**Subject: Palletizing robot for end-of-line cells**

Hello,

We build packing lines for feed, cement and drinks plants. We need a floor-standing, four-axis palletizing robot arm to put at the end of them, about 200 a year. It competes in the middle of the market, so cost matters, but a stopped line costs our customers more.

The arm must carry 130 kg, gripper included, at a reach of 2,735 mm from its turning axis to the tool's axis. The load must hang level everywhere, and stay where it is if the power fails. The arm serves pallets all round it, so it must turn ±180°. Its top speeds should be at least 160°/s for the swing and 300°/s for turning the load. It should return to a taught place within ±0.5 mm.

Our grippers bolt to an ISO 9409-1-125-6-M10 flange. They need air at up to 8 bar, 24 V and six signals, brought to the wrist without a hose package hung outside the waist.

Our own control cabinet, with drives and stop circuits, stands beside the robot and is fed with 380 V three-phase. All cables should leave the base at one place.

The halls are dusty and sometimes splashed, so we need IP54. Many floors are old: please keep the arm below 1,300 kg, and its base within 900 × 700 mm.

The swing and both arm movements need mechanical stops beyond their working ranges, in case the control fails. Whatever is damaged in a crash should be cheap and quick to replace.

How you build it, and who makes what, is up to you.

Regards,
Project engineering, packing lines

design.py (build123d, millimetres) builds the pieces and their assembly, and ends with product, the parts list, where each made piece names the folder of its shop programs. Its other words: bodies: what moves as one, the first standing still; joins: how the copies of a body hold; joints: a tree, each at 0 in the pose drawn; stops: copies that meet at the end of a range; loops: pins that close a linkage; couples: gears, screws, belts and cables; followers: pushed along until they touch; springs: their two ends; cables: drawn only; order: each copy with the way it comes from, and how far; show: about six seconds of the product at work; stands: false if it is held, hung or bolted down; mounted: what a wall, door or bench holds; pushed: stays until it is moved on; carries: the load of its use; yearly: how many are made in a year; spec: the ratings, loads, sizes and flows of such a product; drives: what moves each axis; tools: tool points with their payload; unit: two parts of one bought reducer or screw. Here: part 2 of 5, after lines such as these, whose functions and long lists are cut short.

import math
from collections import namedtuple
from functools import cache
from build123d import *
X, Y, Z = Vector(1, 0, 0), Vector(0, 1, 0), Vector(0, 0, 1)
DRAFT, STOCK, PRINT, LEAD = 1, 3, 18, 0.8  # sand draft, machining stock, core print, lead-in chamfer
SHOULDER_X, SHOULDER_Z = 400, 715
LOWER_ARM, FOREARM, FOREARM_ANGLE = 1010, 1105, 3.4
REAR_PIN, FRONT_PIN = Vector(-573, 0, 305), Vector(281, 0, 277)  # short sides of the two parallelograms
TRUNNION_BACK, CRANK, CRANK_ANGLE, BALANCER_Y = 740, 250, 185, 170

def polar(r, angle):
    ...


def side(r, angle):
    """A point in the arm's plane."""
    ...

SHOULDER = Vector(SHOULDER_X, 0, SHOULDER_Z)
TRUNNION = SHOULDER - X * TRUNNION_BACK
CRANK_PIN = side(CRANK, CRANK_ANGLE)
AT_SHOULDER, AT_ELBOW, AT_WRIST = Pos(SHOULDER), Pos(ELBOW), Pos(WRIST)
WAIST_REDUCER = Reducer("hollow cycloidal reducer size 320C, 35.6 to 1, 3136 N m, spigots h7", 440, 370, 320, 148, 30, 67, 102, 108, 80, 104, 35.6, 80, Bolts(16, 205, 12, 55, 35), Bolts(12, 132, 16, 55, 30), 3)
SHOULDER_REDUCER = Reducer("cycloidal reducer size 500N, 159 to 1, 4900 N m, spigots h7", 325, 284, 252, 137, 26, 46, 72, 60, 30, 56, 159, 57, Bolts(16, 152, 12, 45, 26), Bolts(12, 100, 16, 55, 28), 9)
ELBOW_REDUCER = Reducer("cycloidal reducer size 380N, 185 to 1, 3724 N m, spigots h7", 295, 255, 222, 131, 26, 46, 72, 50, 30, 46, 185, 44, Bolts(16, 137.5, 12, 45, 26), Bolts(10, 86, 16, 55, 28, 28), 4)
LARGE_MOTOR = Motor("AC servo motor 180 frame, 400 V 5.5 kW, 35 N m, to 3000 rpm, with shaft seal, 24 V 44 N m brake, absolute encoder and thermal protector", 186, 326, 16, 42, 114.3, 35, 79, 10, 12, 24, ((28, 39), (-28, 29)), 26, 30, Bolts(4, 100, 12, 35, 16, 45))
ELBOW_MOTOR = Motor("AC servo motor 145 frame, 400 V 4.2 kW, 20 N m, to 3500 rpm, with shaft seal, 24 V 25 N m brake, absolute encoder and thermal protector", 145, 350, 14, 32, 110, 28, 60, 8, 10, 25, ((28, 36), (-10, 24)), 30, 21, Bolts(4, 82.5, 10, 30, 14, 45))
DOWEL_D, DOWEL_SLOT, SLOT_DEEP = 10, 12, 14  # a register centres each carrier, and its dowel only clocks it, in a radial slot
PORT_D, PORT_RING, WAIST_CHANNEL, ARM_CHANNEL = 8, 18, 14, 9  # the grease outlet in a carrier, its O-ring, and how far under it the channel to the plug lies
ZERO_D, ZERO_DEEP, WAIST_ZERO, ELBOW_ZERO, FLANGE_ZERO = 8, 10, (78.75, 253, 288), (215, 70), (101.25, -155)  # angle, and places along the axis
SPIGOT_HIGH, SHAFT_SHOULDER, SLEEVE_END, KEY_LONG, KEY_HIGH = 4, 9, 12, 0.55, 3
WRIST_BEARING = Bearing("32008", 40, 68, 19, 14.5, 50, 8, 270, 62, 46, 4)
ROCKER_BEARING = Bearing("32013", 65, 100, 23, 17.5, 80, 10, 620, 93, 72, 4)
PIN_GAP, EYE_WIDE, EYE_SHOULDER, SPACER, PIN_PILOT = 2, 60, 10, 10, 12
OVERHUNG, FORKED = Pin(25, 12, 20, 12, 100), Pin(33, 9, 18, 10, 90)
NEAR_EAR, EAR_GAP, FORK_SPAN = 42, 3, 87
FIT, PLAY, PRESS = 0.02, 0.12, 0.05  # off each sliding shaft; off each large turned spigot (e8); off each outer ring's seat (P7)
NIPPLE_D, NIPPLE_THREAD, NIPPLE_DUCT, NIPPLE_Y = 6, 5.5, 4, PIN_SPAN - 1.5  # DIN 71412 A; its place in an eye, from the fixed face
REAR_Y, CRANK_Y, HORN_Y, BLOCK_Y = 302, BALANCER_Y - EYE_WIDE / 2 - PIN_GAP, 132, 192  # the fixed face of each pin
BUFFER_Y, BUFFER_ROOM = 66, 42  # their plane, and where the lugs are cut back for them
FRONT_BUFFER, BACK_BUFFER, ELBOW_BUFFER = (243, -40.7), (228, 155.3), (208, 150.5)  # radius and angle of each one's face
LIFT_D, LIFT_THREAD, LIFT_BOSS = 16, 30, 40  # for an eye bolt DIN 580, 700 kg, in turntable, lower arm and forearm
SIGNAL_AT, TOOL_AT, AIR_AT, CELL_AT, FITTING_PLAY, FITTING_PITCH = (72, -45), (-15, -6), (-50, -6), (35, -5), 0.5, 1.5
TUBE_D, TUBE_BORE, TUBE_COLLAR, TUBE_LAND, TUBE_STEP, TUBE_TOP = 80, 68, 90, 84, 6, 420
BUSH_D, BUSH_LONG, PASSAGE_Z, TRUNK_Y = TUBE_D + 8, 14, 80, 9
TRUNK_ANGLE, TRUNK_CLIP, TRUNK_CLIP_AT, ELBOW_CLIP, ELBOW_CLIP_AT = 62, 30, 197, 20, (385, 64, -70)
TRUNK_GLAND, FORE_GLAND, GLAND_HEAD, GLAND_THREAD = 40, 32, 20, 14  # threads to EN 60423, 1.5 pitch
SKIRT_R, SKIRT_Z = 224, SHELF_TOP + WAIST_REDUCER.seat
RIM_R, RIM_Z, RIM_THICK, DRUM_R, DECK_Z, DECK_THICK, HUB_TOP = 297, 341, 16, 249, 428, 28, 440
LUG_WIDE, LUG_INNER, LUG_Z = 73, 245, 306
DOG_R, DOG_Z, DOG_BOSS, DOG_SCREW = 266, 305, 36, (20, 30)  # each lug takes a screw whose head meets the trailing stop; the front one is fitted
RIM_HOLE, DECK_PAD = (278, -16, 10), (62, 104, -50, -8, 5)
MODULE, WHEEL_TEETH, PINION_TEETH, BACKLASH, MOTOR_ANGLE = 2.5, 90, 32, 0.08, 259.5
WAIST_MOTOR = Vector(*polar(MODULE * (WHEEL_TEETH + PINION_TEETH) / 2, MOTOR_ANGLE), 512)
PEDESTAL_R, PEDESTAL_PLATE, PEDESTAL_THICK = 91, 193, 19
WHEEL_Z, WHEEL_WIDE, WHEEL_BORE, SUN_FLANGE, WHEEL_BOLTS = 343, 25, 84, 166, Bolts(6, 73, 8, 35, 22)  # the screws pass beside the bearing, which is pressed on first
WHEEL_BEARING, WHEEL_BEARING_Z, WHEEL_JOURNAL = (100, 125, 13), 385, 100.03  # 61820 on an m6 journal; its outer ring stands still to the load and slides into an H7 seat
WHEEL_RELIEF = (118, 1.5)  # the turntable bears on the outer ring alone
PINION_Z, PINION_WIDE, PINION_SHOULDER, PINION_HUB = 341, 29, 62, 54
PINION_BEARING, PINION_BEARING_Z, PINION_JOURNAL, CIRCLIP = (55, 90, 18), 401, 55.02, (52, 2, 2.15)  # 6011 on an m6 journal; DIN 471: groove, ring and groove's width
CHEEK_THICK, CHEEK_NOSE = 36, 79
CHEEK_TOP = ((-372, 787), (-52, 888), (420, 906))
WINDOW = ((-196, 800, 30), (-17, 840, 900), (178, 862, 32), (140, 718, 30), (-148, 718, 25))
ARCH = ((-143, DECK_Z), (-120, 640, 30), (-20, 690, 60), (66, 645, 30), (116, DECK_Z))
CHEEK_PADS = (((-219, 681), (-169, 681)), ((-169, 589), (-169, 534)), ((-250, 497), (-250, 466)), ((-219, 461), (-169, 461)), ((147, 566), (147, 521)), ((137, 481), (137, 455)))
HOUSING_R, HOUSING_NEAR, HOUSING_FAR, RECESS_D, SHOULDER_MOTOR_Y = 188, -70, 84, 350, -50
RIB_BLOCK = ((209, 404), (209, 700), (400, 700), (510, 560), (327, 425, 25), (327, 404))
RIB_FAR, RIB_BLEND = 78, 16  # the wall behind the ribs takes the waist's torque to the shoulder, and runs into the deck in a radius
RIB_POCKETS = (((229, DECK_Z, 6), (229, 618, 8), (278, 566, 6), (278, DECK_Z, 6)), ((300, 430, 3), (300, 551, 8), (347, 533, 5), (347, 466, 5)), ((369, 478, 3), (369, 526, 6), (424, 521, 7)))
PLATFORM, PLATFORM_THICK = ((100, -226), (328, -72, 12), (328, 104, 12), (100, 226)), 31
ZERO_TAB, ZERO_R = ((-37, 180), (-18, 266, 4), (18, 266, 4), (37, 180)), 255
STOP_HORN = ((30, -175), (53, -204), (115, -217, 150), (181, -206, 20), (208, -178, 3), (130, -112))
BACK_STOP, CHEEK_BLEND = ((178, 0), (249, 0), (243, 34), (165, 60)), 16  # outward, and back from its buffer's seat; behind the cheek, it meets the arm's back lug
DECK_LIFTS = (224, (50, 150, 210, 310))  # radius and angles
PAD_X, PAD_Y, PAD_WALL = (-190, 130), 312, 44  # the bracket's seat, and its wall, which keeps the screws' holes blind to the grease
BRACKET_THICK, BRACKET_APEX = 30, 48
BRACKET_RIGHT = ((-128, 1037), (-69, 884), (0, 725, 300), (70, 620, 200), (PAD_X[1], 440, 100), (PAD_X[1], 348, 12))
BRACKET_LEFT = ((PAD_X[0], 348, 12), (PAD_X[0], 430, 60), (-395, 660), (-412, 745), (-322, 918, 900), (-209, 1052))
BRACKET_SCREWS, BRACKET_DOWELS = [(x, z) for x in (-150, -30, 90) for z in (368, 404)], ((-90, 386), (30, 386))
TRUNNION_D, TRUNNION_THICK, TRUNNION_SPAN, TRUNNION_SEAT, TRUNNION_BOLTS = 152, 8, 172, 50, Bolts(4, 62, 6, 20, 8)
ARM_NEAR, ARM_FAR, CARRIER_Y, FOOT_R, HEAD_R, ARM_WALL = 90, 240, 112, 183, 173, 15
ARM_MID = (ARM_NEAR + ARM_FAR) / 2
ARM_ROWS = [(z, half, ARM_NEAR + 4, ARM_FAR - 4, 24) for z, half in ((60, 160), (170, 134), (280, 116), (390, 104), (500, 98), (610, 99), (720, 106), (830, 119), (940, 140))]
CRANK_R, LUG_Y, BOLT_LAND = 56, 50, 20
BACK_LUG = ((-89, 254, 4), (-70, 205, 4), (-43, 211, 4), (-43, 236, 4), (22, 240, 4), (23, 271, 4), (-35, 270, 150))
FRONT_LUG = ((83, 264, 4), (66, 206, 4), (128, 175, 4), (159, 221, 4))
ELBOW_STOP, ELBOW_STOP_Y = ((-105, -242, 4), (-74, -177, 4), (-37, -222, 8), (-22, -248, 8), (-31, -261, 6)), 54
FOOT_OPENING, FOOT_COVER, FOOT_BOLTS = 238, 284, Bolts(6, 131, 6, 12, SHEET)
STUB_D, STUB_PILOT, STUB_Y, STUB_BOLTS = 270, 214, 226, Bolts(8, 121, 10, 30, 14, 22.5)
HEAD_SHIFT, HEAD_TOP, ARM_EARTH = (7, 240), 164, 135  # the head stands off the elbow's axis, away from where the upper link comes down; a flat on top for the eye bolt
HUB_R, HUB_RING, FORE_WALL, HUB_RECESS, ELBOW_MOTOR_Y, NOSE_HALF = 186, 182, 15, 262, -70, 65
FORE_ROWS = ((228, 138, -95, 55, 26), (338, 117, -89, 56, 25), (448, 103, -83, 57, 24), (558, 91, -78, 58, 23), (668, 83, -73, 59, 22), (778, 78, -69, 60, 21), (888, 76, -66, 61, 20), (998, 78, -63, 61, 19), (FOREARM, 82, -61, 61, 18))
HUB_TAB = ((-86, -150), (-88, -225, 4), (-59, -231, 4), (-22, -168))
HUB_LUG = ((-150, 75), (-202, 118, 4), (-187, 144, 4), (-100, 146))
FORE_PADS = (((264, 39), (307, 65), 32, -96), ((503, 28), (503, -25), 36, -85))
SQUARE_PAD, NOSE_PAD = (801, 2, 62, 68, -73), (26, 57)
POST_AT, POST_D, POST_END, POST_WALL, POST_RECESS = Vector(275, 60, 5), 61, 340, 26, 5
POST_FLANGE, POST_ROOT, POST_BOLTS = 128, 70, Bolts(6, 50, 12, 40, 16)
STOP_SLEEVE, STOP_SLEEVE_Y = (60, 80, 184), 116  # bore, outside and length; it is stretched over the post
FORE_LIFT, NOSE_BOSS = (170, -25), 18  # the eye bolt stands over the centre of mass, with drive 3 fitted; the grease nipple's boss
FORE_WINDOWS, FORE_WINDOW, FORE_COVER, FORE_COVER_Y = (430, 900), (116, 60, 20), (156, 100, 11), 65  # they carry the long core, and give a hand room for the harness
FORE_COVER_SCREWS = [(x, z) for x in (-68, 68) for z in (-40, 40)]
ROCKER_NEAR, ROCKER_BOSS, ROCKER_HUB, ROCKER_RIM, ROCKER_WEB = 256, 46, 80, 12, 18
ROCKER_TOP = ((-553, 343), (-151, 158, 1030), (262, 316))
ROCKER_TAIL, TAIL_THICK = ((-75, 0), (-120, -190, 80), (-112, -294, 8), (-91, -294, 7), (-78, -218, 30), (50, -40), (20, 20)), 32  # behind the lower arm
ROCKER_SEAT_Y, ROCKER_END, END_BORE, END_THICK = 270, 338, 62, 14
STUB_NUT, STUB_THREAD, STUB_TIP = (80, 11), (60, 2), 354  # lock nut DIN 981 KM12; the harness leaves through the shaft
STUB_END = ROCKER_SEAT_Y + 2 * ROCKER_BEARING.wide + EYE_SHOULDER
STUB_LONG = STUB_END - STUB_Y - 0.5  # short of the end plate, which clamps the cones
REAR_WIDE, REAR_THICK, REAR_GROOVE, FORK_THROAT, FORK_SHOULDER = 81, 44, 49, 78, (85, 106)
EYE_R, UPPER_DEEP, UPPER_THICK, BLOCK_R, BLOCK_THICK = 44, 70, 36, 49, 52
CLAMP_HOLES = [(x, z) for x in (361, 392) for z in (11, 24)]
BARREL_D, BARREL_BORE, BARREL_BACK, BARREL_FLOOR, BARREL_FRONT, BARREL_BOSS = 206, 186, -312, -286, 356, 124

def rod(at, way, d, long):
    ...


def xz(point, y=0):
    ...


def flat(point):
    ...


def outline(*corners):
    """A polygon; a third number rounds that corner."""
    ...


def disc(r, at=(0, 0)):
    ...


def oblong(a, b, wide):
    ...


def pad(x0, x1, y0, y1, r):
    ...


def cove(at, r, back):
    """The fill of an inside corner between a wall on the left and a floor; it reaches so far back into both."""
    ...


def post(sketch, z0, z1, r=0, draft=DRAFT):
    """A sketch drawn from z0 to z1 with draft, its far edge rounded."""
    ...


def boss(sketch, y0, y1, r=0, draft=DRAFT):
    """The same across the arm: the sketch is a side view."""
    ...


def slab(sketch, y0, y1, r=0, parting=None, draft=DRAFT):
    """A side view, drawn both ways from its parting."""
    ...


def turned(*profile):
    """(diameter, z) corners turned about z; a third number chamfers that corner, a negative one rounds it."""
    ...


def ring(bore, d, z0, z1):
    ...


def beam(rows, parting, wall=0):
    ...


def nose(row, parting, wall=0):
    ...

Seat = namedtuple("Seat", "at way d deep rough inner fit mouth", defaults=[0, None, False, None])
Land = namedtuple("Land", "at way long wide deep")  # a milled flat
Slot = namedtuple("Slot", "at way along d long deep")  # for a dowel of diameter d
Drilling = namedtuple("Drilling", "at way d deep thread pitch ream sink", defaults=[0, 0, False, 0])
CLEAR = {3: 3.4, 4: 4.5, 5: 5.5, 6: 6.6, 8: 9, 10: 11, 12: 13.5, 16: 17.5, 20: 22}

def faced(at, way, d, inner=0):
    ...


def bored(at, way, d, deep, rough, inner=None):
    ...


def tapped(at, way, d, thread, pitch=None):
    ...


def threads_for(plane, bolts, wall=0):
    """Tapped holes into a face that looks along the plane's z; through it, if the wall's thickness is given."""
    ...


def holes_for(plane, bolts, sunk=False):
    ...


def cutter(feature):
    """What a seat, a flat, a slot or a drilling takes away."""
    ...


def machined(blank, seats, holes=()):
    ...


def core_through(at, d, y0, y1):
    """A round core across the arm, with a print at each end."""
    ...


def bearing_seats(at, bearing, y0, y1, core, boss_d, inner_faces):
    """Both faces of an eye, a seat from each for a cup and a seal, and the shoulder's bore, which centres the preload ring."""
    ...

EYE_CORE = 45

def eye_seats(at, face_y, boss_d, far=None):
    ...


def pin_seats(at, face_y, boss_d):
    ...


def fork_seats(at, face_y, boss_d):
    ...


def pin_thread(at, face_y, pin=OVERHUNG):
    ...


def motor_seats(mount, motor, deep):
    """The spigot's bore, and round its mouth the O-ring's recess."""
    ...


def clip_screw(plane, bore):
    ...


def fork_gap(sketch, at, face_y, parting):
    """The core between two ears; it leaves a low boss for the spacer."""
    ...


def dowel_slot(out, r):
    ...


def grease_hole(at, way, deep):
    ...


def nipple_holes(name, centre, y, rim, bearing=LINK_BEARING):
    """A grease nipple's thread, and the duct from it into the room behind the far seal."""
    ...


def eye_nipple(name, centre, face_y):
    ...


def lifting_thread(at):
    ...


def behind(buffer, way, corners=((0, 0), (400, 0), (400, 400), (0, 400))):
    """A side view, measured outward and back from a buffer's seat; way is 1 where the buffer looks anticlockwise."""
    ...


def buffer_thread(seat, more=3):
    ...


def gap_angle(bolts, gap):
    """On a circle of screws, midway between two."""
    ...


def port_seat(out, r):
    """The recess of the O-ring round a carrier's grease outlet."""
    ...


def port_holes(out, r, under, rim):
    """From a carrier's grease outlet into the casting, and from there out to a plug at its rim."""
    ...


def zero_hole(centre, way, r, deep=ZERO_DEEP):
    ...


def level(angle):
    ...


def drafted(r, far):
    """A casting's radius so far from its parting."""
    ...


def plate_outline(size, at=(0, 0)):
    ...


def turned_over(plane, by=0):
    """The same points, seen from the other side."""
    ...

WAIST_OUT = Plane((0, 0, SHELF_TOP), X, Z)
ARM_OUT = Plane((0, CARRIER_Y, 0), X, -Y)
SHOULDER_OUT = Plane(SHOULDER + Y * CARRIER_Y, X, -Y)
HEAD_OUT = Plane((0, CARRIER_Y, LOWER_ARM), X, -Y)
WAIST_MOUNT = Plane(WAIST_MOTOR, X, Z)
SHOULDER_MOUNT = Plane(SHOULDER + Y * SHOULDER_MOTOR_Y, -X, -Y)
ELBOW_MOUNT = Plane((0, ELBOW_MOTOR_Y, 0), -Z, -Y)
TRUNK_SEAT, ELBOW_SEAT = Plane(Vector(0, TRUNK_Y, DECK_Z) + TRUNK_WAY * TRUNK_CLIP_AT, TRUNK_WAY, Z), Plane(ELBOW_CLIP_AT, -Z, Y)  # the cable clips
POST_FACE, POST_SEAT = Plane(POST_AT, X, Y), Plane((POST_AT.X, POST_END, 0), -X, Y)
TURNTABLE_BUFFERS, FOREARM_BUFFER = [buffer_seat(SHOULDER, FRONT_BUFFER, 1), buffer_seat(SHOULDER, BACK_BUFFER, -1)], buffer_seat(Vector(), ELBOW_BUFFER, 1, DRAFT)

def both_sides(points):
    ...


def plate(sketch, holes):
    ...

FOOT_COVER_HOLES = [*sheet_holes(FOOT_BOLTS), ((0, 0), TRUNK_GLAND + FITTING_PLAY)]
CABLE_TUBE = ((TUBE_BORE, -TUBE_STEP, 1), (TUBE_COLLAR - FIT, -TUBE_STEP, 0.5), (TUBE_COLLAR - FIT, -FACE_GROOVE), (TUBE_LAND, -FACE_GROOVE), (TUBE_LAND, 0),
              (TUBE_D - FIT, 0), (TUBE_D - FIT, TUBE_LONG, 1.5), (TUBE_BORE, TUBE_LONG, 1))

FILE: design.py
def make_cable_tube():
    return turned(*CABLE_TUBE)


def make_tube_grommet():
    return turned((TUBE_BORE - 4, -8, -0.8), (TUBE_BORE, -8, 0.5), (TUBE_BORE, 0), (TUBE_D - 2, 0), (TUBE_D - 2, 4, -1.5), (TUBE_BORE - 4, 4, -3))


# ================================================================ turntable
def about_shoulder(corners):
    return outline(*[(SHOULDER_X + c[0], SHOULDER_Z + c[1], *c[2:]) for c in corners])


def cheek_outline():
    with BuildSketch() as sketch:
        with BuildLine():
            ThreePointArc(*CHEEK_TOP)
            Polyline(CHEEK_TOP[2], (SHOULDER_X, SHOULDER_Z), (230, DECK_Z - 14), (10 - DRUM_R, DECK_Z - 14), flat(TRUNNION + side(CHEEK_NOSE, 213)))
            ThreePointArc(flat(TRUNNION + side(CHEEK_NOSE, 213)), flat(TRUNNION + side(CHEEK_NOSE, 170)), CHEEK_TOP[0])
        make_face()
        add(outline(*WINDOW), mode=Mode.SUBTRACT)
    return sketch.sketch


def gusset(inset):
    """Under the platform, narrowing down to the rim."""
    low = Pos(0, 0, RIM_Z + 8 + inset) * outline(*both_sides(((190, 125 - inset), (278 - inset, 40 - inset / 2))))
    high = Pos(0, 0, DECK_Z - PLATFORM_THICK + 1) * outline(*both_sides(((165, 180 - inset), (320 - inset, 58 - inset / 2))))
    return Solid.make_loft([low.wire(), high.wire()])


@cache
def turntable_skin():
    motor, half = (WAIST_MOTOR.X, WAIST_MOTOR.Y), PEDESTAL_PLATE / 2
    with BuildPart() as part:
        add(turned((0, SKIRT_Z - STOCK), (2 * SKIRT_R - 1, SKIRT_Z - STOCK), (2 * SKIRT_R + 2, RIM_Z, -5), (2 * RIM_R, RIM_Z), (2 * RIM_R - 1, RIM_Z + RIM_THICK, -5),
                   (2 * DRUM_R + 1, RIM_Z + RIM_THICK + 1, -5), (2 * DRUM_R - 2, DECK_Z, -10), (220, DECK_Z), (218, HUB_TOP, -4), (0, HUB_TOP)))
        lug = post((disc(RIM_R - 0.5) - disc(LUG_INNER)) & pad(200, 320, -LUG_WIDE / 2, LUG_WIDE / 2, 1), RIM_Z, LUG_Z)
        add([Rot(0, 0, 45 * k) * lug for k in range(8)])
        add([post(disc(DOG_BOSS / 2, polar(DOG_R, 45 * k)), LUG_Z + 2, DOG_Z - STOCK) for k in range(8)])
        add(post(pad(*PAD_X, 100, PAD_Y + STOCK + 0.4, 8), RIM_Z, DECK_Z - 1, 5))
        add(post(outline(*PLATFORM), DECK_Z - PLATFORM_THICK, DECK_Z - 0.5, 6, 0))
        add(gusset(0))
        add(post(disc(PEDESTAL_R + 4, motor), DECK_Z - 30, WAIST_MOTOR.Z - 10, draft=2))
        add(rod(Vector(motor[0], -DRUM_R - 5, DECK_Z - 7), Y, 38, 11), mode=Mode.SUBTRACT)  # the notch in the deck's edge
        add(post(pad(motor[0] - half, motor[0] + half, motor[1] - half, motor[1] + half, 10), WAIST_MOTOR.Z - PEDESTAL_THICK, WAIST_MOTOR.Z + STOCK, draft=0))
        add(slab(cheek_outline(), 0, CHEEK_THICK, 7, draft=0) - boss(outline((ARCH[0][0], 400), *ARCH[1:-1], (ARCH[-1][0] + 6, 400)), -5, 50, draft=0))
        add(boss(disc(TRUNNION_D / 2 - 1, flat(TRUNNION)), 10, BALANCER_Y - TRUNNION_SPAN - STOCK, draft=0))
        add(boss(disc(42, flat(TRUNNION)), 20, BALANCER_Y - BARREL_BOSS - 3, 2, 0))
        add([boss(oblong(a, b, 30), 5, -6, 2, 0) for a, b in CHEEK_PADS])
        add(slab(outline(*RIB_BLOCK), HOUSING_NEAR + 3, RIB_FAR, 5, draft=0) - [boss(outline(*p), HOUSING_NEAR, 12, draft=0) for p in RIB_POCKETS])
        add(Plane.YZ.location * post(cove((RIB_FAR - 0.5, DECK_Z - 1), RIB_BLEND, 8), RIB_BLOCK[0][0], SHOULDER_X, draft=0) & slab(outline(*RIB_BLOCK), 0, RIB_FAR + RIB_BLEND, draft=0))
        add(slab(disc(HOUSING_R, flat(SHOULDER)), HOUSING_NEAR, HOUSING_FAR, 6, draft=0))
        add(slab(about_shoulder(ZERO_TAB), 8, CHEEK_THICK - 2, 2, draft=0))
        add(slab(about_shoulder(STOP_HORN), BUFFER_ROOM - 22, BUFFER_ROOM, 2, draft=0))
        add(AT_SHOULDER * boss(outline(*STOP_HORN) & behind(FRONT_BUFFER, 1), BUFFER_ROOM - 5, HOUSING_FAR + 2, draft=0))
        add(AT_SHOULDER * boss(behind(BACK_BUFFER, -1, BACK_STOP), CHEEK_THICK - 9, HOUSING_FAR + 2, draft=0))
        x, r = RIB_BLOCK[0][0], CHEEK_BLEND
        add(post(outline((x - r, 1), (x - r, 0), (x, 0), (x, -r), (x + 1, -r), (x + 1, 1)) - disc(r, (x - r, -r)), DECK_Z - 5, RIB_BLOCK[1][1], draft=0))
        add(post(pad(*DECK_PAD), DECK_Z - 5, HUB_TOP + 4, 2))
        add(rod(SHOULDER + Y * (SHOULDER_MOTOR_Y - STOCK), -Y, RECESS_D - 2 * STOCK, 30), mode=Mode.SUBTRACT)
    return part.part


BUSH_CORE, SEAL_TOP = BUSH_D - 2 * STOCK, WHEEL_BEARING_Z + WHEEL_BEARING[2] + 14
PINION_LEDGE = PINION_BEARING_Z + PINION_BEARING[2] + 2 - WAIST_MOTOR.Z


@cache
def turntable_room():
    r, s, under = WAIST_REDUCER, SHOULDER_REDUCER, DECK_Z - DECK_THICK
    seat = CARRIER_Y - s.seat + STOCK
    with BuildPart() as part:
        add(turned((0, SKIRT_Z - 35), (r.spigot - 8, SKIRT_Z - 35), (r.spigot - 6, SKIRT_Z - STOCK), (r.spigot - 6, SKIRT_Z + 40), (412, SKIRT_Z + 60), (420, under, -12), (176, under, -5), (170, WHEEL_BEARING_Z - 1),
                   (WHEEL_BEARING[1] - 6, WHEEL_BEARING_Z - 1), (WHEEL_BEARING[1] - 6, WHEEL_BEARING_Z + 10), (BUSH_CORE, WHEEL_BEARING_Z + 10), (BUSH_CORE, HUB_TOP + PRINT), (0, HUB_TOP + PRINT)))
        add(Pos(WAIST_MOTOR) * turned((0, -125), (PINION_BEARING[1] - 6, -125), (PINION_BEARING[1] - 6, PINION_LEDGE), (136, PINION_LEDGE, -8), (136, -24, -8), (LARGE_MOTOR.spigot - 6, -24), (LARGE_MOTOR.spigot - 6, PRINT + STOCK), (0, PRINT + STOCK)))
        add(post(pad(PAD_X[0] + 24, PAD_X[1] - 24, 90, PAD_Y - PAD_WALL, 10), RIM_Z + 22, under - 1, draft=0))
        add(gusset(24))
        add(Plane(SHOULDER, X, Y).location * turned((0, HOUSING_NEAR - PRINT), (LARGE_MOTOR.spigot - 6, HOUSING_NEAR - PRINT), (LARGE_MOTOR.spigot - 6, SHOULDER_MOTOR_Y + 20), (300, SHOULDER_MOTOR_Y + 20, -10), (300, -2),
                                                    (s.spigot - 6, 6), (s.spigot - 6, seat), (s.d - 4, seat), (s.d - 4, HOUSING_FAR + PRINT), (0, HOUSING_FAR + PRINT)))
        add(core_through(TRUNNION, TRUNNION_SEAT - 8, -5, 45))
    return part.part


def case_seats(out, reducer, face, rough_face=False):
    """The flange seat and the spigot bore of a reducer's case, from the housing's face."""
    way, seat = -out.z_dir, out.origin + out.z_dir * reducer.seat
    return [Seat(seat, way, reducer.d + 2, face, reducer.d - 4, reducer.spigot - 8), bored(seat - way * 40, way, reducer.spigot, 40, reducer.spigot - 6)]


NEAR_TRUNNION, FAR_TRUNNION = (Plane(TRUNNION + Y * (BALANCER_Y + s * TRUNNION_SPAN), X, Y * s) for s in (-1, 1))


def trunnion_seats(plane, deep):
    return [faced(plane.origin, plane.z_dir, TRUNNION_D + 4, 36), bored(plane.origin - plane.z_dir * deep, plane.z_dir, TRUNNION_SEAT, deep, TRUNNION_SEAT - 8)]


DOGS = [Vector(*polar(DOG_R, 45 * k), DOG_Z) for k in range(8)]
TURNTABLE_SEATS = [
    faced(Z * SKIRT_Z, -Z, 2 * SKIRT_R + 6, WAIST_REDUCER.spigot - 10),
    bored(Z * (SKIRT_Z + 44), -Z, WAIST_REDUCER.spigot, 44, WAIST_REDUCER.spigot - 6),
    bored(Z * (WHEEL_BEARING_Z + WHEEL_BEARING[2]), -Z, WHEEL_BEARING[1], WHEEL_BEARING[2] + 1, BUSH_CORE),
    Seat(Z * (WHEEL_BEARING_Z + WHEEL_BEARING[2] + WHEEL_RELIEF[1]), -Z, *WHEEL_RELIEF, BUSH_CORE),
    bored(Z * SEAL_TOP, -Z, ROCKER_BEARING.d, 14 - WHEEL_RELIEF[1], BUSH_CORE),
    Seat(Z * (HUB_TOP + 1), -Z, BUSH_D, HUB_TOP + 1 - SEAL_TOP, BUSH_CORE),  # the harness bush runs true with the cable tube
    *[faced(at, -Z, DOG_BOSS + 4) for at in DOGS],
    Land(WAIST_MOTOR, Z, PEDESTAL_PLATE + 4, PEDESTAL_PLATE + 4, STOCK + 1),
    *motor_seats(WAIST_MOUNT, LARGE_MOTOR, 10),
    bored(WAIST_MOTOR + Z * (PINION_LEDGE - PINION_BEARING[2] - 4), Z, PINION_BEARING[1], PINION_BEARING[2] + 4, PINION_BEARING[1] - 6),
    Seat(SHOULDER_MOUNT.origin, -Y, RECESS_D, SHOULDER_MOTOR_Y - HOUSING_NEAR + 1, RECESS_D - 2 * STOCK, 100),
    *motor_seats(SHOULDER_MOUNT, LARGE_MOTOR, 21),
    *trunnion_seats(NEAR_TRUNNION, TRUNNION_SPAN - BARREL_BOSS),
    *case_seats(SHOULDER_OUT, SHOULDER_REDUCER, HOUSING_FAR - CARRIER_Y + SHOULDER_REDUCER.seat + 1),
    Land(Vector(sum(PAD_X) / 2, PAD_Y, (RIM_Z + DECK_Z) / 2), Y, PAD_X[1] - PAD_X[0] + 12, DECK_Z - RIM_Z + 12, STOCK + 2),
]
WAIST_GREASE = [grease_hole(Vector(*polar(165, a), DECK_Z), -Z, DECK_THICK + 2) for a in (35, 150)]
SHOULDER_GREASE = [grease_hole(SHOULDER + side(HOUSING_R, a) - Y * 16, -side(1, a), 42) for a in (60, -20)]
TURNTABLE_HOLES = [
    *threads_for(turned_over(WAIST_OUT, WAIST_REDUCER.seat), WAIST_REDUCER.case), *threads_for(turned_over(SHOULDER_OUT, SHOULDER_REDUCER.seat), SHOULDER_REDUCER.case),
    *threads_for(WAIST_MOUNT, LARGE_MOTOR.bolts, PEDESTAL_THICK), *threads_for(SHOULDER_MOUNT, LARGE_MOTOR.bolts, 20), *threads_for(NEAR_TRUNNION, TRUNNION_BOLTS),
    *[tapped(xz(at, -6), Y, 8, 14) for ends in CHEEK_PADS for at in ends],
    *[tapped(xz(at, PAD_Y), -Y, 16, 28) for at in BRACKET_SCREWS], *[Drilling(xz(at, PAD_Y), -Y, DOWEL_D, 16, ream=True) for at in BRACKET_DOWELS],
    Drilling(SHOULDER + Z * ZERO_R + Y * 8, Y, ZERO_D, CHEEK_THICK - 8), *WAIST_GREASE, *SHOULDER_GREASE, tapped(clip_screw(TRUNK_SEAT, TRUNK_CLIP), -Z, 6, 12),
    *[tapped(at, Z, DOG_SCREW[0], DOG_SCREW[1] + 4) for at in DOGS], zero_hole(Z * WAIST_ZERO[2], level(WAIST_ZERO[0]), SKIRT_R), Drilling(Vector(*polar(*RIM_HOLE[:2]), RIM_Z), Z, RIM_HOLE[2], RIM_THICK + 2),
    *map(buffer_thread, TURNTABLE_BUFFERS), *[lifting_thread(Vector(*polar(DECK_LIFTS[0], a), DECK_Z)) for a in DECK_LIFTS[1]],
]


def make_turntable():
    return machined(turntable_skin() - turntable_room(), TURNTABLE_SEATS, TURNTABLE_HOLES)


BRACKET_PARTING, BRACKET_FAR, BRACKET_PIN = PAD_Y + BRACKET_THICK / 2, PAD_Y + BRACKET_THICK, SHOULDER + REAR_PIN


@cache
def bracket_skin():
    with BuildPart() as part:
        add(slab(outline(*BRACKET_RIGHT, *BRACKET_LEFT), PAD_Y + 1, BRACKET_FAR - 1, 5))
        add(slab(disc(BRACKET_APEX + 1, flat(BRACKET_PIN)), REAR_Y + PIN_GAP - STOCK, REAR_Y + PIN_GAP + EYE_WIDE + STOCK, 2, BRACKET_PARTING))
        add(slab(disc(CHEEK_NOSE + 1, flat(TRUNNION)), PAD_Y - 1, BRACKET_FAR + STOCK, 2, BRACKET_PARTING))
        add(boss(disc(42, flat(TRUNNION)), PAD_Y + 5, PAD_Y - 6, 2))
        add(slab(pad(PAD_X[0] - 1, PAD_X[1] + 1, 347, DECK_Z - 2, 12), PAD_Y - STOCK, BRACKET_FAR + STOCK, 2))
        for a, b in (((-165, 930), (-150, 455)), ((-140, 930), (85, 455)), ((-245, 700), (-20, 640))):  # ribs
            add(boss(oblong(a, b, 20), BRACKET_PARTING, BRACKET_FAR + 18, 5, 2))
    return part.part


@cache
def bracket_room():
    return core_through(BRACKET_PIN, EYE_CORE, REAR_Y, REAR_Y + 66) + core_through(TRUNNION, TRUNNION_SEAT - 8, PAD_Y - 6, BRACKET_FAR)

BRACKET_SEATS = [*eye_seats(BRACKET_PIN, REAR_Y, 2 * BRACKET_APEX + 2), *[s._replace(d=2 * CHEEK_NOSE + 6, rough=2 * CHEEK_NOSE + 6) if k == 0 else s for k, s in enumerate(trunnion_seats(FAR_TRUNNION, BRACKET_THICK + 6.5))],
                 *[Land(Vector(sum(PAD_X) / 2, y, 386), way, PAD_X[1] - PAD_X[0] + 12, 90, STOCK + 1) for y, way in ((PAD_Y, -Y), (BRACKET_FAR, Y))],
                 Slot(xz(BRACKET_DOWELS[1], PAD_Y + SLOT_DEEP), -Y, X, DOWEL_D, DOWEL_SLOT, SLOT_DEEP)]  # one dowel places the bracket and the other levels it
BRACKET_NIPPLE = nipple_holes("bracket", BRACKET_PIN, REAR_Y + NIPPLE_Y, drafted(BRACKET_APEX + 1, REAR_Y + NIPPLE_Y - BRACKET_PARTING))
BRACKET_HOLES = [*[Drilling(xz(at, BRACKET_FAR), -Y, CLEAR[16], BRACKET_THICK + 2) for at in BRACKET_SCREWS], Drilling(xz(BRACKET_DOWELS[0], PAD_Y), Y, DOWEL_D, BRACKET_THICK + 4, ream=True),
                 *threads_for(FAR_TRUNNION, TRUNNION_BOLTS), *BRACKET_NIPPLE]


def make_link_bracket():
    return machined(bracket_skin() - bracket_room(), BRACKET_SEATS, BRACKET_HOLES)


def teeth(n, z0, z1):
    """Involute teeth, 20 degrees."""
    pitch, alpha = MODULE * n / 2, math.radians(20)
    base, tip, root = pitch * math.cos(alpha), pitch + MODULE, pitch - 1.25 * MODULE
    involute = lambda a: math.tan(a) - a
    half = lambda r: math.degrees((math.pi * MODULE / 2 - BACKLASH) / (2 * pitch) + involute(alpha) - involute(math.acos(min(base / r, 1))))
    foot, step = root + 0.18 * MODULE, 360 / n
    tooth = [Edge.make_three_point_arc(*[polar(r, -half(r)) for r in (foot, pitch, tip)]), Edge.make_line(polar(tip, -half(tip)), polar(tip, half(tip))),
             Edge.make_three_point_arc(*[polar(r, half(r)) for r in (tip, pitch, foot)]), Edge.make_three_point_arc(polar(foot, half(foot)), polar(root, step / 2), polar(foot, step - half(foot)))]
    return Solid.extrude(Pos(0, 0, z0) * Face(Wire([edge.rotate(Axis.Z, k * step) for k in range(n) for edge in tooth])), Z * (z1 - z0))


WHEEL_TIP, PINION_TIP = MODULE * (WHEEL_TEETH + 2), MODULE * (PINION_TEETH + 2)
WHEEL_SEAT, WHEEL_RECESS = WHEEL_BEARING_Z - WHEEL_Z, WHEEL_WIDE - WHEEL_BOLTS.grip
CENTRE_GEAR = ((WHEEL_BORE, WHEEL_RECESS), (SUN_FLANGE, WHEEL_RECESS), (SUN_FLANGE, 0, 0.5), (WHEEL_TIP, 0), (WHEEL_TIP, WHEEL_WIDE), (106, WHEEL_WIDE), (106, WHEEL_SEAT), (WHEEL_JOURNAL, WHEEL_SEAT),
               (WHEEL_JOURNAL, WHEEL_SEAT + WHEEL_BEARING[2] - 0.5, LEAD), (WHEEL_BORE, WHEEL_SEAT + WHEEL_BEARING[2] - 0.5, 0.5))
CENTRE_GEAR_HOLES = holes_for(Plane.XY.offset(WHEEL_WIDE), WHEEL_BOLTS)
PINION_LONG, PINION_FLOOR = WAIST_MOTOR.Z - SHAFT_SHOULDER - PINION_Z, WAIST_MOTOR.Z - LARGE_MOTOR.stub - PINION_Z
PINION_SEAT = PINION_BEARING_Z - PINION_Z
CIRCLIP_Z = PINION_SEAT + PINION_BEARING[2]
JOURNAL_END = CIRCLIP_Z + 7
PINION = ((CLEAR[12], 0), (PINION_TIP, 0), (PINION_TIP, PINION_WIDE), (PINION_SHOULDER, PINION_WIDE, -2), (PINION_SHOULDER, PINION_SEAT, 0.5), (PINION_JOURNAL, PINION_SEAT), (PINION_JOURNAL, CIRCLIP_Z), (CIRCLIP[0], CIRCLIP_Z),
          (CIRCLIP[0], CIRCLIP_Z + CIRCLIP[2]), (PINION_JOURNAL, CIRCLIP_Z + CIRCLIP[2]), (PINION_JOURNAL, JOURNAL_END - 2), (PINION_HUB, JOURNAL_END), (PINION_HUB, PINION_LONG, 1),
          (LARGE_MOTOR.shaft, PINION_LONG, LEAD), (LARGE_MOTOR.shaft, PINION_FLOOR), (CLEAR[12], PINION_FLOOR))
KEYWAY_LONG, KEYWAY_TO = 50, LARGE_MOTOR.shaft / 2 + KEY_HIGH + 0.3  # DIN 6885, 10 x 8
PINION_HOLES = [Drilling(Vector(PINION_HUB / 2, 0, PINION_LONG - KEYWAY_LONG - 3), -X, 12, 12)]  # the slotting tool runs out into it


def make_centre_gear():
    with BuildPart() as part:
        add(teeth(WHEEL_TEETH, 0, WHEEL_WIDE))
        add(ring(0, 150, WHEEL_WIDE, 2 * WHEEL_SEAT))
        add(ring(0, SUN_FLANGE + 20, -1, 2 * WHEEL_SEAT + 1) - turned(*CENTRE_GEAR), mode=Mode.SUBTRACT)
        add([cutter(hole) for hole in CENTRE_GEAR_HOLES], mode=Mode.SUBTRACT)
    return part.part


def make_waist_pinion():
    with BuildPart() as part:
        add(teeth(PINION_TEETH, 0, PINION_WIDE))
        add(ring(0, 66, PINION_WIDE, PINION_LONG))
        add(ring(0, 70, -1, PINION_LONG + 1) - turned(*PINION), mode=Mode.SUBTRACT)
        with Locations((0, 0, PINION_LONG)):
            Box(KEYWAY_TO, LARGE_MOTOR.key, KEYWAY_LONG, align=(Align.MIN, Align.CENTER, Align.MAX), mode=Mode.SUBTRACT)
        add([cutter(hole) for hole in PINION_HOLES], mode=Mode.SUBTRACT)
    return part.part


# ================================================================ lower arm
UPRIGHT = Rot(0, -90, 0)
HEAD = Z * LOWER_ARM
HEAD_MIDDLE = HEAD + side(*HEAD_SHIFT)
FOOT_FACE, STUB_FACE = Plane(Y * ARM_FAR, X, Y), Plane(HEAD + Y * STUB_Y, X, Y)


def crank_outline():
    with BuildSketch() as sketch:
        with BuildLine():
            ends = [flat(CRANK_PIN + side(CRANK_R, CRANK_ANGLE + a)) for a in (-72, 0, 72)]
            ThreePointArc(*ends)
            Polyline(ends[2], flat(side(160, CRANK_ANGLE + 36)), flat(side(160, CRANK_ANGLE - 36)), ends[0])
        make_face()
    return sketch.sketch


def head_rim(angle):
    """How far the head's rim lies from the elbow's axis."""
    along, across = polar(HEAD_SHIFT[0], angle - HEAD_SHIFT[1])
    return along + math.sqrt(HEAD_R**2 - across**2)


@cache
def lower_arm_skin():
    with BuildPart() as part:
        add(UPRIGHT * beam(ARM_ROWS, ARM_MID))
        add(slab(disc(FOOT_R), ARM_NEAR, ARM_FAR, 14))
        add(slab(disc(HEAD_R, flat(HEAD_MIDDLE)), ARM_NEAR, ARM_FAR, 14))
        add(Pos(HEAD) * slab(pad(-HEAD_R, HEAD_R, HEAD_TOP, HEAD_R + 20, 1), ARM_NEAR, ARM_FAR, draft=-DRAFT), mode=Mode.SUBTRACT)
        add(boss(disc(FOOT_COVER / 2 + 3), ARM_FAR - 10, ARM_FAR + STOCK))
        add(slab(crank_outline(), CRANK_Y - NEAR_EAR, CRANK_Y + FORK_SPAN - 1, 6, ARM_MID))
        add(boss(disc(32, flat(CRANK_PIN)), CRANK_Y + FORK_SPAN - 10, CRANK_Y + FORK_SPAN + STOCK))
        add(boss(outline(*BACK_LUG), ARM_NEAR + 12, LUG_Y - STOCK, 2))
        add(slab(outline(*FRONT_LUG), LUG_Y, ARM_MID + 10, 1.5, ARM_MID))
        add(Pos(HEAD) * slab(outline(*ELBOW_STOP), ELBOW_STOP_Y, ARM_MID + 10, 1.5, ARM_MID))
        for at, reducer in ((Vector(), SHOULDER_REDUCER), (HEAD, ELBOW_REDUCER)):
            add(boss(disc(reducer.carrier / 2 - STOCK, flat(at)), ARM_NEAR - 1, CARRIER_Y - STOCK, draft=2), mode=Mode.SUBTRACT)
            add(boss(disc(reducer.out.r - BOLT_LAND, flat(at)), ARM_NEAR, CARRIER_Y + 2, 3, 2), mode=Mode.SUBTRACT)
    return part.part


def hub_room(at, r, bolts, opening, seat_d, far, mouth):
    seat, inner = CARRIER_Y + bolts.grip + STOCK, 2 * (bolts.r - BOLT_LAND)
    return Plane(at, X, Y).location * turned((0, seat - 9), (inner - 12, seat - 9), (inner, seat), (seat_d - 4, seat), (seat_d + 12, 130), (2 * r - 44, 130, -10), (2 * r - 44, far, -10), (opening, far), *mouth, (0, ARM_FAR + 30))


@cache
def lower_arm_room():
    hubs = ((Vector(), FOOT_R), (HEAD_MIDDLE, HEAD_R))
    inner = UPRIGHT * beam(ARM_ROWS, ARM_MID, ARM_WALL) - [rod(at + Y * 80, Y, 2 * r - 34, 66) for at, r in hubs] - [rod(at + Y * 200, Y, 2 * r - 34, 60) for at, r in hubs]
    with BuildPart() as part:
        add(inner)
        add(hub_room(Vector(), FOOT_R, SHOULDER_REDUCER.out, FOOT_OPENING, FOOT_OPENING - 6, ARM_FAR - 22, ((FOOT_OPENING, ARM_FAR + 4), (FOOT_OPENING - 2, ARM_FAR + 30))))
        add(hub_room(HEAD, HEAD_R - 14, ELBOW_REDUCER.out, STUB_PILOT - 6, STUB_PILOT - 10, STUB_Y - 22, ((STUB_PILOT - 6, STUB_Y + STOCK), (STUB_D - 4, STUB_Y + STOCK), (STUB_D - 5, ARM_FAR + 30))))
        add(Plane(HEAD_MIDDLE, X, Y).location * turned((STUB_PILOT + 20, 130), (2 * HEAD_R - 44, 130, -10), (2 * HEAD_R - 44, STUB_Y - 22, -10), (STUB_PILOT + 20, STUB_Y - 22)))
        add(Pos(HEAD) * slab(pad(-LIFT_BOSS / 2, LIFT_BOSS / 2, HEAD_TOP - LIFT_THREAD - 15, HEAD_TOP, 12), CARRIER_Y, STUB_Y - 12, draft=0), mode=Mode.SUBTRACT)
        add(fork_gap(disc(125, flat(CRANK_PIN)), CRANK_PIN, CRANK_Y, ARM_MID) - rod(Y * 80, Y, 2 * FOOT_R + 4, 170))
    return part.part


LOWER_ARM_SEATS = [
    *[bored(out.origin, -Y, r.carrier, CARRIER_Y - ARM_NEAR, r.carrier - 9, 2 * (r.out.r - BOLT_LAND) - 4) for out, r in ((ARM_OUT, SHOULDER_REDUCER), (HEAD_OUT, ELBOW_REDUCER))],
    Land(Vector(-33, LUG_Y, 238), -Y, 130, 84, STOCK + 1),  # the zero mark's pad
    faced(FOOT_FACE.origin, Y, FOOT_COVER + 12, FOOT_OPENING - 4),
    bored(STUB_FACE.origin, Y, STUB_D + 2, ARM_FAR - STUB_Y, STUB_D - 4, STUB_PILOT - 10)._replace(fit=False), bored(STUB_FACE.origin - Y * 10, Y, STUB_PILOT, 10, STUB_PILOT - 6),
    *[faced(at + Y * (CARRIER_Y + r.out.grip), Y, d, 2 * (r.out.r - BOLT_LAND) - 10) for at, r, d in ((Vector(), SHOULDER_REDUCER, FOOT_OPENING - 2), (HEAD, ELBOW_REDUCER, STUB_PILOT - 8))],
    *fork_seats(CRANK_PIN, CRANK_Y, 64), port_seat(ARM_OUT, SHOULDER_REDUCER), port_seat(HEAD_OUT, ELBOW_REDUCER), dowel_slot(ARM_OUT, SHOULDER_REDUCER), dowel_slot(HEAD_OUT, ELBOW_REDUCER),
]
SHOULDER_PORT, ELBOW_PORT = (port_holes(out, r, ARM_CHANNEL, drafted(rim, ARM_MID - CARRIER_Y - ARM_CHANNEL)) for out, r, rim in ((ARM_OUT, SHOULDER_REDUCER, FOOT_R), (HEAD_OUT, ELBOW_REDUCER, head_rim(gap_angle(ELBOW_REDUCER.out, ELBOW_REDUCER.port)))))
ARM_LUG = Plane(side(SHOULDER_REDUCER.out.r, ARM_EARTH) + Y * (CARRIER_Y + SHOULDER_REDUCER.out.grip), -side(1, ARM_EARTH), Y)
LOWER_ARM_HOLES = [
    *holes_for(ARM_OUT, SHOULDER_REDUCER.out), *holes_for(HEAD_OUT, ELBOW_REDUCER.out),
    *threads_for(FOOT_FACE, FOOT_BOLTS), *threads_for(STUB_FACE, STUB_BOLTS), pin_thread(CRANK_PIN, CRANK_Y, FORKED), Drilling(Vector(0, LUG_Y, ZERO_R), Y, ZERO_D, 16),
    *SHOULDER_PORT, *ELBOW_PORT, tapped(ARM_LUG.origin, -Y, 6, 14), zero_hole(HEAD + Y * CARRIER_Y, side(1, ELBOW_ZERO[0]), drafted(head_rim(ELBOW_ZERO[0]), ARM_MID - CARRIER_Y)),
    lifting_thread(HEAD + Y * ARM_MID + Z * HEAD_TOP),
]


def make_lower_arm():
    return machined(lower_arm_skin() - lower_arm_room(), LOWER_ARM_SEATS, LOWER_ARM_HOLES)


def make_foot_cover():
    return plate(disc(FOOT_COVER / 2), FOOT_COVER_HOLES)


STUB_BORE, STUB_TOP, NUT_Z = TRUNK_GLAND - FITTING_PITCH, STUB_TIP - STUB_Y, STUB_END + END_THICK - STUB_Y
STUB_NECK, STUB_INSIDE = STUB_THREAD[0] - 3, STUB_TOP - GLAND_THREAD - 3
STUB_SHAFT = ((STUB_BORE, -6, 3), (STUB_PILOT - PLAY, -6, LEAD), (STUB_PILOT - PLAY, 0), (STUB_D, 0, 0.5), (STUB_D, STUB_BOLTS.grip, 1), (ROCKER_BEARING.seal, STUB_BOLTS.grip, -5), (ROCKER_BEARING.seal, ROCKER_SEAT_Y - STUB_Y, 1),
              (ROCKER_BEARING.bore - FIT, ROCKER_SEAT_Y - STUB_Y), (ROCKER_BEARING.bore - FIT, STUB_LONG, 0.5), (END_BORE - FIT, STUB_LONG), (END_BORE - FIT, NUT_Z - 5, 1), (STUB_NECK, NUT_Z - 5), (STUB_NECK, NUT_Z - 1),
              (STUB_THREAD[0], NUT_Z - 1), (STUB_THREAD[0], STUB_TOP, 1.5), (TRUNK_GLAND, STUB_TOP, LEAD), (TRUNK_GLAND, STUB_INSIDE), (STUB_BORE, STUB_INSIDE))
STUB_HOLES = holes_for(Plane.XY.offset(STUB_BOLTS.grip), STUB_BOLTS)
END_PLATE = ((END_BORE, 0, 0.5), (ROCKER_BEARING.seal, 0, 1), (ROCKER_BEARING.seal, END_THICK, 1), (END_BORE, END_THICK, 0.5))


def make_stub_shaft():
    return machined(turned(*STUB_SHAFT), [], STUB_HOLES)


def make_end_plate():
    return turned(*END_PLATE)


# ================================================================ forearm
TIP = X * FOREARM
FORE_TOP, NOSE_TOP = FORE_ROWS[0][1], FORE_ROWS[-1][1] + 1


@cache
def forearm_skin():
    x, half, y0, y1, r = FORE_ROWS[0]
    with BuildSketch() as root:
        Circle(HUB_R)
        Rectangle(x + 80, 2 * half, align=(Align.MIN, Align.CENTER))
        fillet(root.vertices().filter_by(lambda v: 0 < v.X < x), 20)
    with BuildPart() as part:
        add(slab(root.sketch, y0, y1, r, 0))
        split(bisect_by=Plane.YZ.offset(x), keep=Keep.BOTTOM)
        add(beam(FORE_ROWS, 0))
        add(nose(FORE_ROWS[-1], 0))
        add(boss(disc(HUB_RING), 0, HOUSING_FAR + STOCK))
        add(slab(outline(*HUB_TAB), -10, 50, 2, 0))
        add(slab(outline(*HUB_LUG), -10, BUFFER_ROOM, 2, 0))
        add(boss(outline(*HUB_LUG) & behind(ELBOW_BUFFER, 1), 0, HOUSING_FAR + 2))
        add(boss(disc(POST_FLANGE / 2 + 8, flat(POST_AT)), 45, POST_AT.Y + POST_RECESS, 2))
        add(boss(pad(FOREARM - NOSE_BOSS / 2, FOREARM + NOSE_BOSS / 2, 50, NOSE_TOP, 4), 0, FORE_ROWS[-1][3] + 2, 2))
        add([boss(plate_outline((FORE_COVER[0] + 4, FORE_COVER[1] + 4, FORE_COVER[2]), (at, 0)), 48, FORE_COVER_Y + STOCK) for at in FORE_WINDOWS])
        add([boss(oblong(a, b, wide), y + 16, y, 2) for a, b, wide, y in FORE_PADS])
        cx, cy, cz = ELBOW_CLIP_AT
        add(boss(pad(cx - 32, cx + 14, cz - 11, cz + 11, 5), cy - 10, cy, 1.5))
        px, pz, long, high, y = SQUARE_PAD
        add(boss(pad(px - long / 2, px + long / 2, pz - high / 2, pz + high / 2, 10), y + 14, y, 2))
        add(slab(oblong((FOREARM - NOSE_PAD[0], 0), (FOREARM, 0), 2 * NOSE_PAD[1] + 2), -NOSE_HALF - STOCK, NOSE_HALF + STOCK, parting=0))
        add(boss(disc(HUB_RECESS / 2 - STOCK), y0 - 1, ELBOW_MOTOR_Y - STOCK, draft=2), mode=Mode.SUBTRACT)
    return part.part


@cache
def forearm_room():
    r, seat = ELBOW_REDUCER, CARRIER_Y - ELBOW_REDUCER.seat + STOCK
    rows = ((100, *FORE_ROWS[0][1:]), *FORE_ROWS)
    with BuildPart() as part:
        add(beam(rows[:2], 0, FORE_WALL + 3))
        add(beam(FORE_ROWS, 0, FORE_WALL))
        add(nose(FORE_ROWS[-1], 0, FORE_WALL))
        add([rod(Y * -120, Y, 2 * HUB_RING - 6, 240), rod(TIP - Y * 80, Y, 96, 160)], mode=Mode.SUBTRACT)
        add([boss(plate_outline(FORE_WINDOW, (at, 0)), 20, FORE_COVER_Y + 2 * PRINT) for at in FORE_WINDOWS])
        add(boss(disc(POST_FLANGE / 2, flat(POST_AT)), POST_AT.Y, POST_AT.Y - POST_WALL, 4), mode=Mode.SUBTRACT)
        add(post(disc(LIFT_BOSS / 2, FORE_LIFT), FORE_TOP, FORE_TOP - LIFT_THREAD - 15, 6), mode=Mode.SUBTRACT)
        add(Plane((0, 0, 0), X, Y).location * turned((0, -110), (ELBOW_MOTOR.spigot - 6, -110), (ELBOW_MOTOR.spigot - 6, ELBOW_MOTOR_Y + 18), (304, ELBOW_MOTOR_Y + 18, -10), (304, 6, -6), (r.spigot - 6, 6), (r.spigot - 6, seat),
                                                     (r.d - 4, seat), (r.d - 4, HOUSING_FAR + 4), (r.d - 6, HOUSING_FAR + 30), (0, HOUSING_FAR + 30)))
        add(core_through(TIP, 58, -NOSE_HALF, NOSE_HALF))
    return part.part


WRIST_SEAT_Y = 36  # the cups' shoulders
FOREARM_SEATS = [
    Seat(ELBOW_MOUNT.origin, -Y, HUB_RECESS, ELBOW_MOTOR_Y - FORE_ROWS[0][2] + 1, HUB_RECESS - 9, 96),
    *motor_seats(ELBOW_MOUNT, ELBOW_MOTOR, 19),
    faced(Y * HOUSING_FAR, Y, 2 * HUB_RING + 4, ELBOW_REDUCER.d - 8), *case_seats(ARM_OUT, ELBOW_REDUCER, HOUSING_FAR - CARRIER_Y + ELBOW_REDUCER.seat + 1),
    *bearing_seats(TIP, WRIST_BEARING, -NOSE_HALF, NOSE_HALF, 58, 2 * sum(NOSE_PAD) + 2, (-WRIST_SEAT_Y, WRIST_SEAT_Y)),
    *[Land(Vector(at, FORE_COVER_Y, 0), Y, FORE_COVER[0] + 10, FORE_COVER[1] + 10, STOCK + 1) for at in FORE_WINDOWS],
    bored(POST_AT, Y, POST_FLANGE, POST_RECESS, 0),
]
WRIST_NIPPLE_Y = (WRIST_SEAT_Y + WRIST_BEARING.cup + NOSE_HALF - WRIST_BEARING.seal_wide) / 2
WRIST_NIPPLE = nipple_holes("wrist", TIP, WRIST_NIPPLE_Y, drafted(NOSE_TOP, WRIST_NIPPLE_Y), WRIST_BEARING)
ELBOW_GREASE = [grease_hole(side(HUB_R - 0.4, a) - Y * 22, -side(1, a), 36) for a in (100, 195)]
WINDOW_SCREWS = [Vector(at + x, FORE_COVER_Y, z) for at in FORE_WINDOWS for x, z in FORE_COVER_SCREWS]
FOREARM_HOLES = [*threads_for(ELBOW_MOUNT, ELBOW_MOTOR.bolts, 18), *threads_for(turned_over(ARM_OUT, ELBOW_REDUCER.seat), ELBOW_REDUCER.case), *ELBOW_GREASE, tapped(clip_screw(ELBOW_SEAT, ELBOW_CLIP), -Y, 6, 12),
                 *[tapped(at, -Y, 6, 12) for at in WINDOW_SCREWS], zero_hole(Y * ELBOW_ZERO[1], side(1, ELBOW_ZERO[0] - FOREARM_ANGLE), drafted(HUB_RING, ELBOW_ZERO[1])),
                 *threads_for(POST_FACE, POST_BOLTS, POST_WALL), buffer_thread(FOREARM_BUFFER, 10), lifting_thread(Vector(*FORE_LIFT, drafted(FORE_TOP, FORE_LIFT[1]))), *WRIST_NIPPLE]
FORE_COVER_HOLES = [*[(at, CLEAR[6]) for at in FORE_COVER_SCREWS], ((0, 0), FORE_GLAND + FITTING_PLAY)]


def make_forearm():
    return machined(forearm_skin() - forearm_room(), FOREARM_SEATS, FOREARM_HOLES)


@cache
def make_forearm_cover():
    return plate(plate_outline(FORE_COVER), FORE_COVER_HOLES)


POST_LONG, POST_STEP = POST_END - POST_AT.Y, STOP_SLEEVE_Y - POST_AT.Y
STOP_POST = ((0, 0), (POST_FLANGE - PLAY, 0, LEAD), (POST_FLANGE - PLAY, POST_BOLTS.grip, 1), (POST_ROOT, POST_BOLTS.grip, -5), (POST_ROOT, POST_STEP, 0.5), (POST_D, POST_STEP, -1),
             (POST_D, POST_LONG, 1.5), (5.8, POST_LONG), (0, POST_LONG - 5))
POST_HOLES = [*holes_for(Plane.XY.offset(POST_BOLTS.grip), POST_BOLTS), tapped(POST_FACE.to_local_coords(clip_screw(POST_SEAT, TRUNK_CLIP)), -Z, 6, 12)]


def make_stop_post():
    """At the drive's peak torque the rocker presses on it with 27 kN, and the shank bears 200 MPa."""
    return machined(turned(*STOP_POST), [], POST_HOLES)


def make_stop_sleeve():
    return ring(*STOP_SLEEVE[:2], 0, STOP_SLEEVE[2])


# ================================================================ rocker and links
ROCKER_PARTING = (ROCKER_NEAR + REAR_Y) / 2


def rocker_outline():
    under = [flat(REAR_PIN + side(ROCKER_BOSS - 2, 242)), (0, -54), flat(FRONT_PIN + side(ROCKER_BOSS - 4, -46))]
    return outline(*under, *ROCKER_TOP[::-1])


def rocker_pocket():
    with BuildSketch() as sketch:
        add(rocker_outline())
        offset(amount=-ROCKER_RIM, kind=Kind.INTERSECTION)
        for at, r in ((REAR_PIN, ROCKER_BOSS + 6), (FRONT_PIN, ROCKER_BOSS + 8), (Vector(), ROCKER_HUB + 4)):
            add(disc(r, flat(at)), mode=Mode.SUBTRACT)
        fillet(sketch.vertices(), 14)
    return sketch.sketch


@cache
def rocker_skin():
    with BuildPart() as part:
        add(slab(rocker_outline(), ROCKER_NEAR + 1, REAR_Y - 2, 4, ROCKER_PARTING))
        add(slab(outline(*ROCKER_TAIL), ROCKER_PARTING - TAIL_THICK / 2, ROCKER_PARTING + TAIL_THICK / 2, 4))
        add([boss(rocker_pocket(), ROCKER_PARTING + s * 24, ROCKER_PARTING + s * ROCKER_WEB / 2, 4, 2) for s in (-1, 1)], mode=Mode.SUBTRACT)
        add(slab(disc(ROCKER_BOSS + 0.5, flat(REAR_PIN)), ROCKER_NEAR - 5, REAR_Y + STOCK, 2, ROCKER_PARTING))
        add(slab(disc(ROCKER_BOSS + 1, flat(FRONT_PIN)), BLOCK_Y + PIN_GAP - STOCK, REAR_Y + STOCK, 2, ROCKER_PARTING))
        add(slab(disc(ROCKER_HUB), ROCKER_NEAR - STOCK, ROCKER_END + STOCK, 2, ROCKER_PARTING))
    return part.part


@cache
def rocker_room():
    return core_through(FRONT_PIN, EYE_CORE, BLOCK_Y, REAR_Y) + core_through(Vector(), 88, ROCKER_NEAR, ROCKER_END)


ROCKER_FLOOR = ROCKER_SEAT_Y + ROCKER_BEARING.wide
ROCKER_SEATS = [*bearing_seats(Vector(), ROCKER_BEARING, ROCKER_NEAR, ROCKER_END, 88, 2 * ROCKER_HUB, (ROCKER_FLOOR, ROCKER_FLOOR + EYE_SHOULDER)),
                *eye_seats(FRONT_PIN, BLOCK_Y, 2 * ROCKER_BOSS + 2, REAR_Y), *pin_seats(REAR_PIN, REAR_Y, 2 * ROCKER_BOSS)]
HUB_NIPPLE = nipple_holes("rocker hub", Vector(), STUB_END - 2, drafted(ROCKER_HUB, STUB_END - 2 - ROCKER_PARTING), ROCKER_BEARING)
TIP_NIPPLE = nipple_holes("rocker tip", FRONT_PIN, BLOCK_Y + NIPPLE_Y, drafted(ROCKER_BOSS + 1, BLOCK_Y + NIPPLE_Y - ROCKER_PARTING))
ROCKER_HOLES = [pin_thread(REAR_PIN, REAR_Y), *HUB_NIPPLE, *TIP_NIPPLE]


def make_rocker():
    return machined(rocker_skin() - rocker_room(), ROCKER_SEATS, ROCKER_HOLES)


REAR_MID = REAR_Y + PIN_GAP + EYE_WIDE / 2


def eye(at, mid):
    return slab(disc(EYE_R, flat(at)), mid - EYE_WIDE / 2 - STOCK, mid + EYE_WIDE / 2 + STOCK, 2)

@cache
def rear_link_skin():
    half, near, far = REAR_WIDE / 2, REAR_Y - NEAR_EAR, REAR_Y + FORK_SPAN - 1
    low, high = FORK_SHOULDER
    with BuildPart() as part:
        add(slab(disc(half + 1) + outline((-half - 1, 0), (half + 1, 0), (half + 1, high), (-half - 1, high)), near, far, 3, REAR_MID))
        for y, to in ((near - 1, REAR_MID - REAR_THICK / 2 - 1), (far + 1, REAR_MID + REAR_THICK / 2 + 1)):
            add(Plane.YZ.location * post(outline((y, low), (to, high + 0.5), (y, high + 0.5)), -60, 60, draft=0), mode=Mode.SUBTRACT)
        add(boss(disc(32), far - 10, far + 1 + STOCK))
        add(slab(outline((-half, low), (half, low), (half, LOWER_ARM), (-half, LOWER_ARM)), REAR_MID - REAR_THICK / 2, REAR_MID + REAR_THICK / 2, 4))
        groove = oblong((0, high + 30), (0, LOWER_ARM - 80), REAR_GROOVE)
        add([boss(groove, REAR_MID + s * (REAR_THICK / 2 + 1), REAR_MID + s * 10, 5, 3) for s in (-1, 1)], mode=Mode.SUBTRACT)
        add(eye(HEAD, REAR_MID))
    return part.part


@cache
def rear_link_room():
    return fork_gap(pad(-65, 65, -65, FORK_THROAT, 5), Vector(), REAR_Y, REAR_MID) + core_through(HEAD, EYE_CORE, REAR_Y, REAR_Y + 66)


REAR_LINK_SEATS = [*fork_seats(Vector(), REAR_Y, 64), *eye_seats(HEAD, REAR_Y, 2 * EYE_R)]
REAR_NIPPLE = eye_nipple("rear link", HEAD, REAR_Y)
REAR_LINK_HOLES = [pin_thread(Vector(), REAR_Y, FORKED), *REAR_NIPPLE]


def make_rear_link():
    return machined(rear_link_skin() - rear_link_room(), REAR_LINK_SEATS, REAR_LINK_HOLES)


UPPER_MID = HORN_Y + PIN_GAP + EYE_WIDE / 2


@cache
def upper_link_skin():
    with BuildPart() as part:
        add(slab(outline((0, -UPPER_DEEP / 2), (FOREARM, -UPPER_DEEP / 2), (FOREARM, UPPER_DEEP / 2), (0, UPPER_DEEP / 2)), UPPER_MID - UPPER_THICK / 2 + 1, UPPER_MID + UPPER_THICK / 2, 5, UPPER_MID))
        add(slab(disc(BLOCK_R) + outline((-BLOCK_R, 0), (-BLOCK_R, -BLOCK_R - 2, 20), (BLOCK_R, -BLOCK_R - 2, 20), (BLOCK_R, 0)), BLOCK_Y - BLOCK_THICK, BLOCK_Y + STOCK, 3, UPPER_MID))
        add(eye(TIP, UPPER_MID))
    return part.part


@cache
def upper_link_room():
    return core_through(TIP, EYE_CORE, HORN_Y, HORN_Y + 66)


UPPER_LINK_SEATS = [*pin_seats(Vector(), BLOCK_Y, 128), *eye_seats(TIP, HORN_Y, 2 * EYE_R)]
UPPER_NIPPLE = eye_nipple("upper link", TIP, HORN_Y)
UPPER_LINK_HOLES = [pin_thread(Vector(), BLOCK_Y), *UPPER_NIPPLE, *[tapped(xz(at, UPPER_MID - UPPER_THICK / 2 + 1), Y, 6, 12) for at in CLAMP_HOLES]]


def make_upper_link():
    return machined(upper_link_skin() - upper_link_room(), UPPER_LINK_SEATS, UPPER_LINK_HOLES)
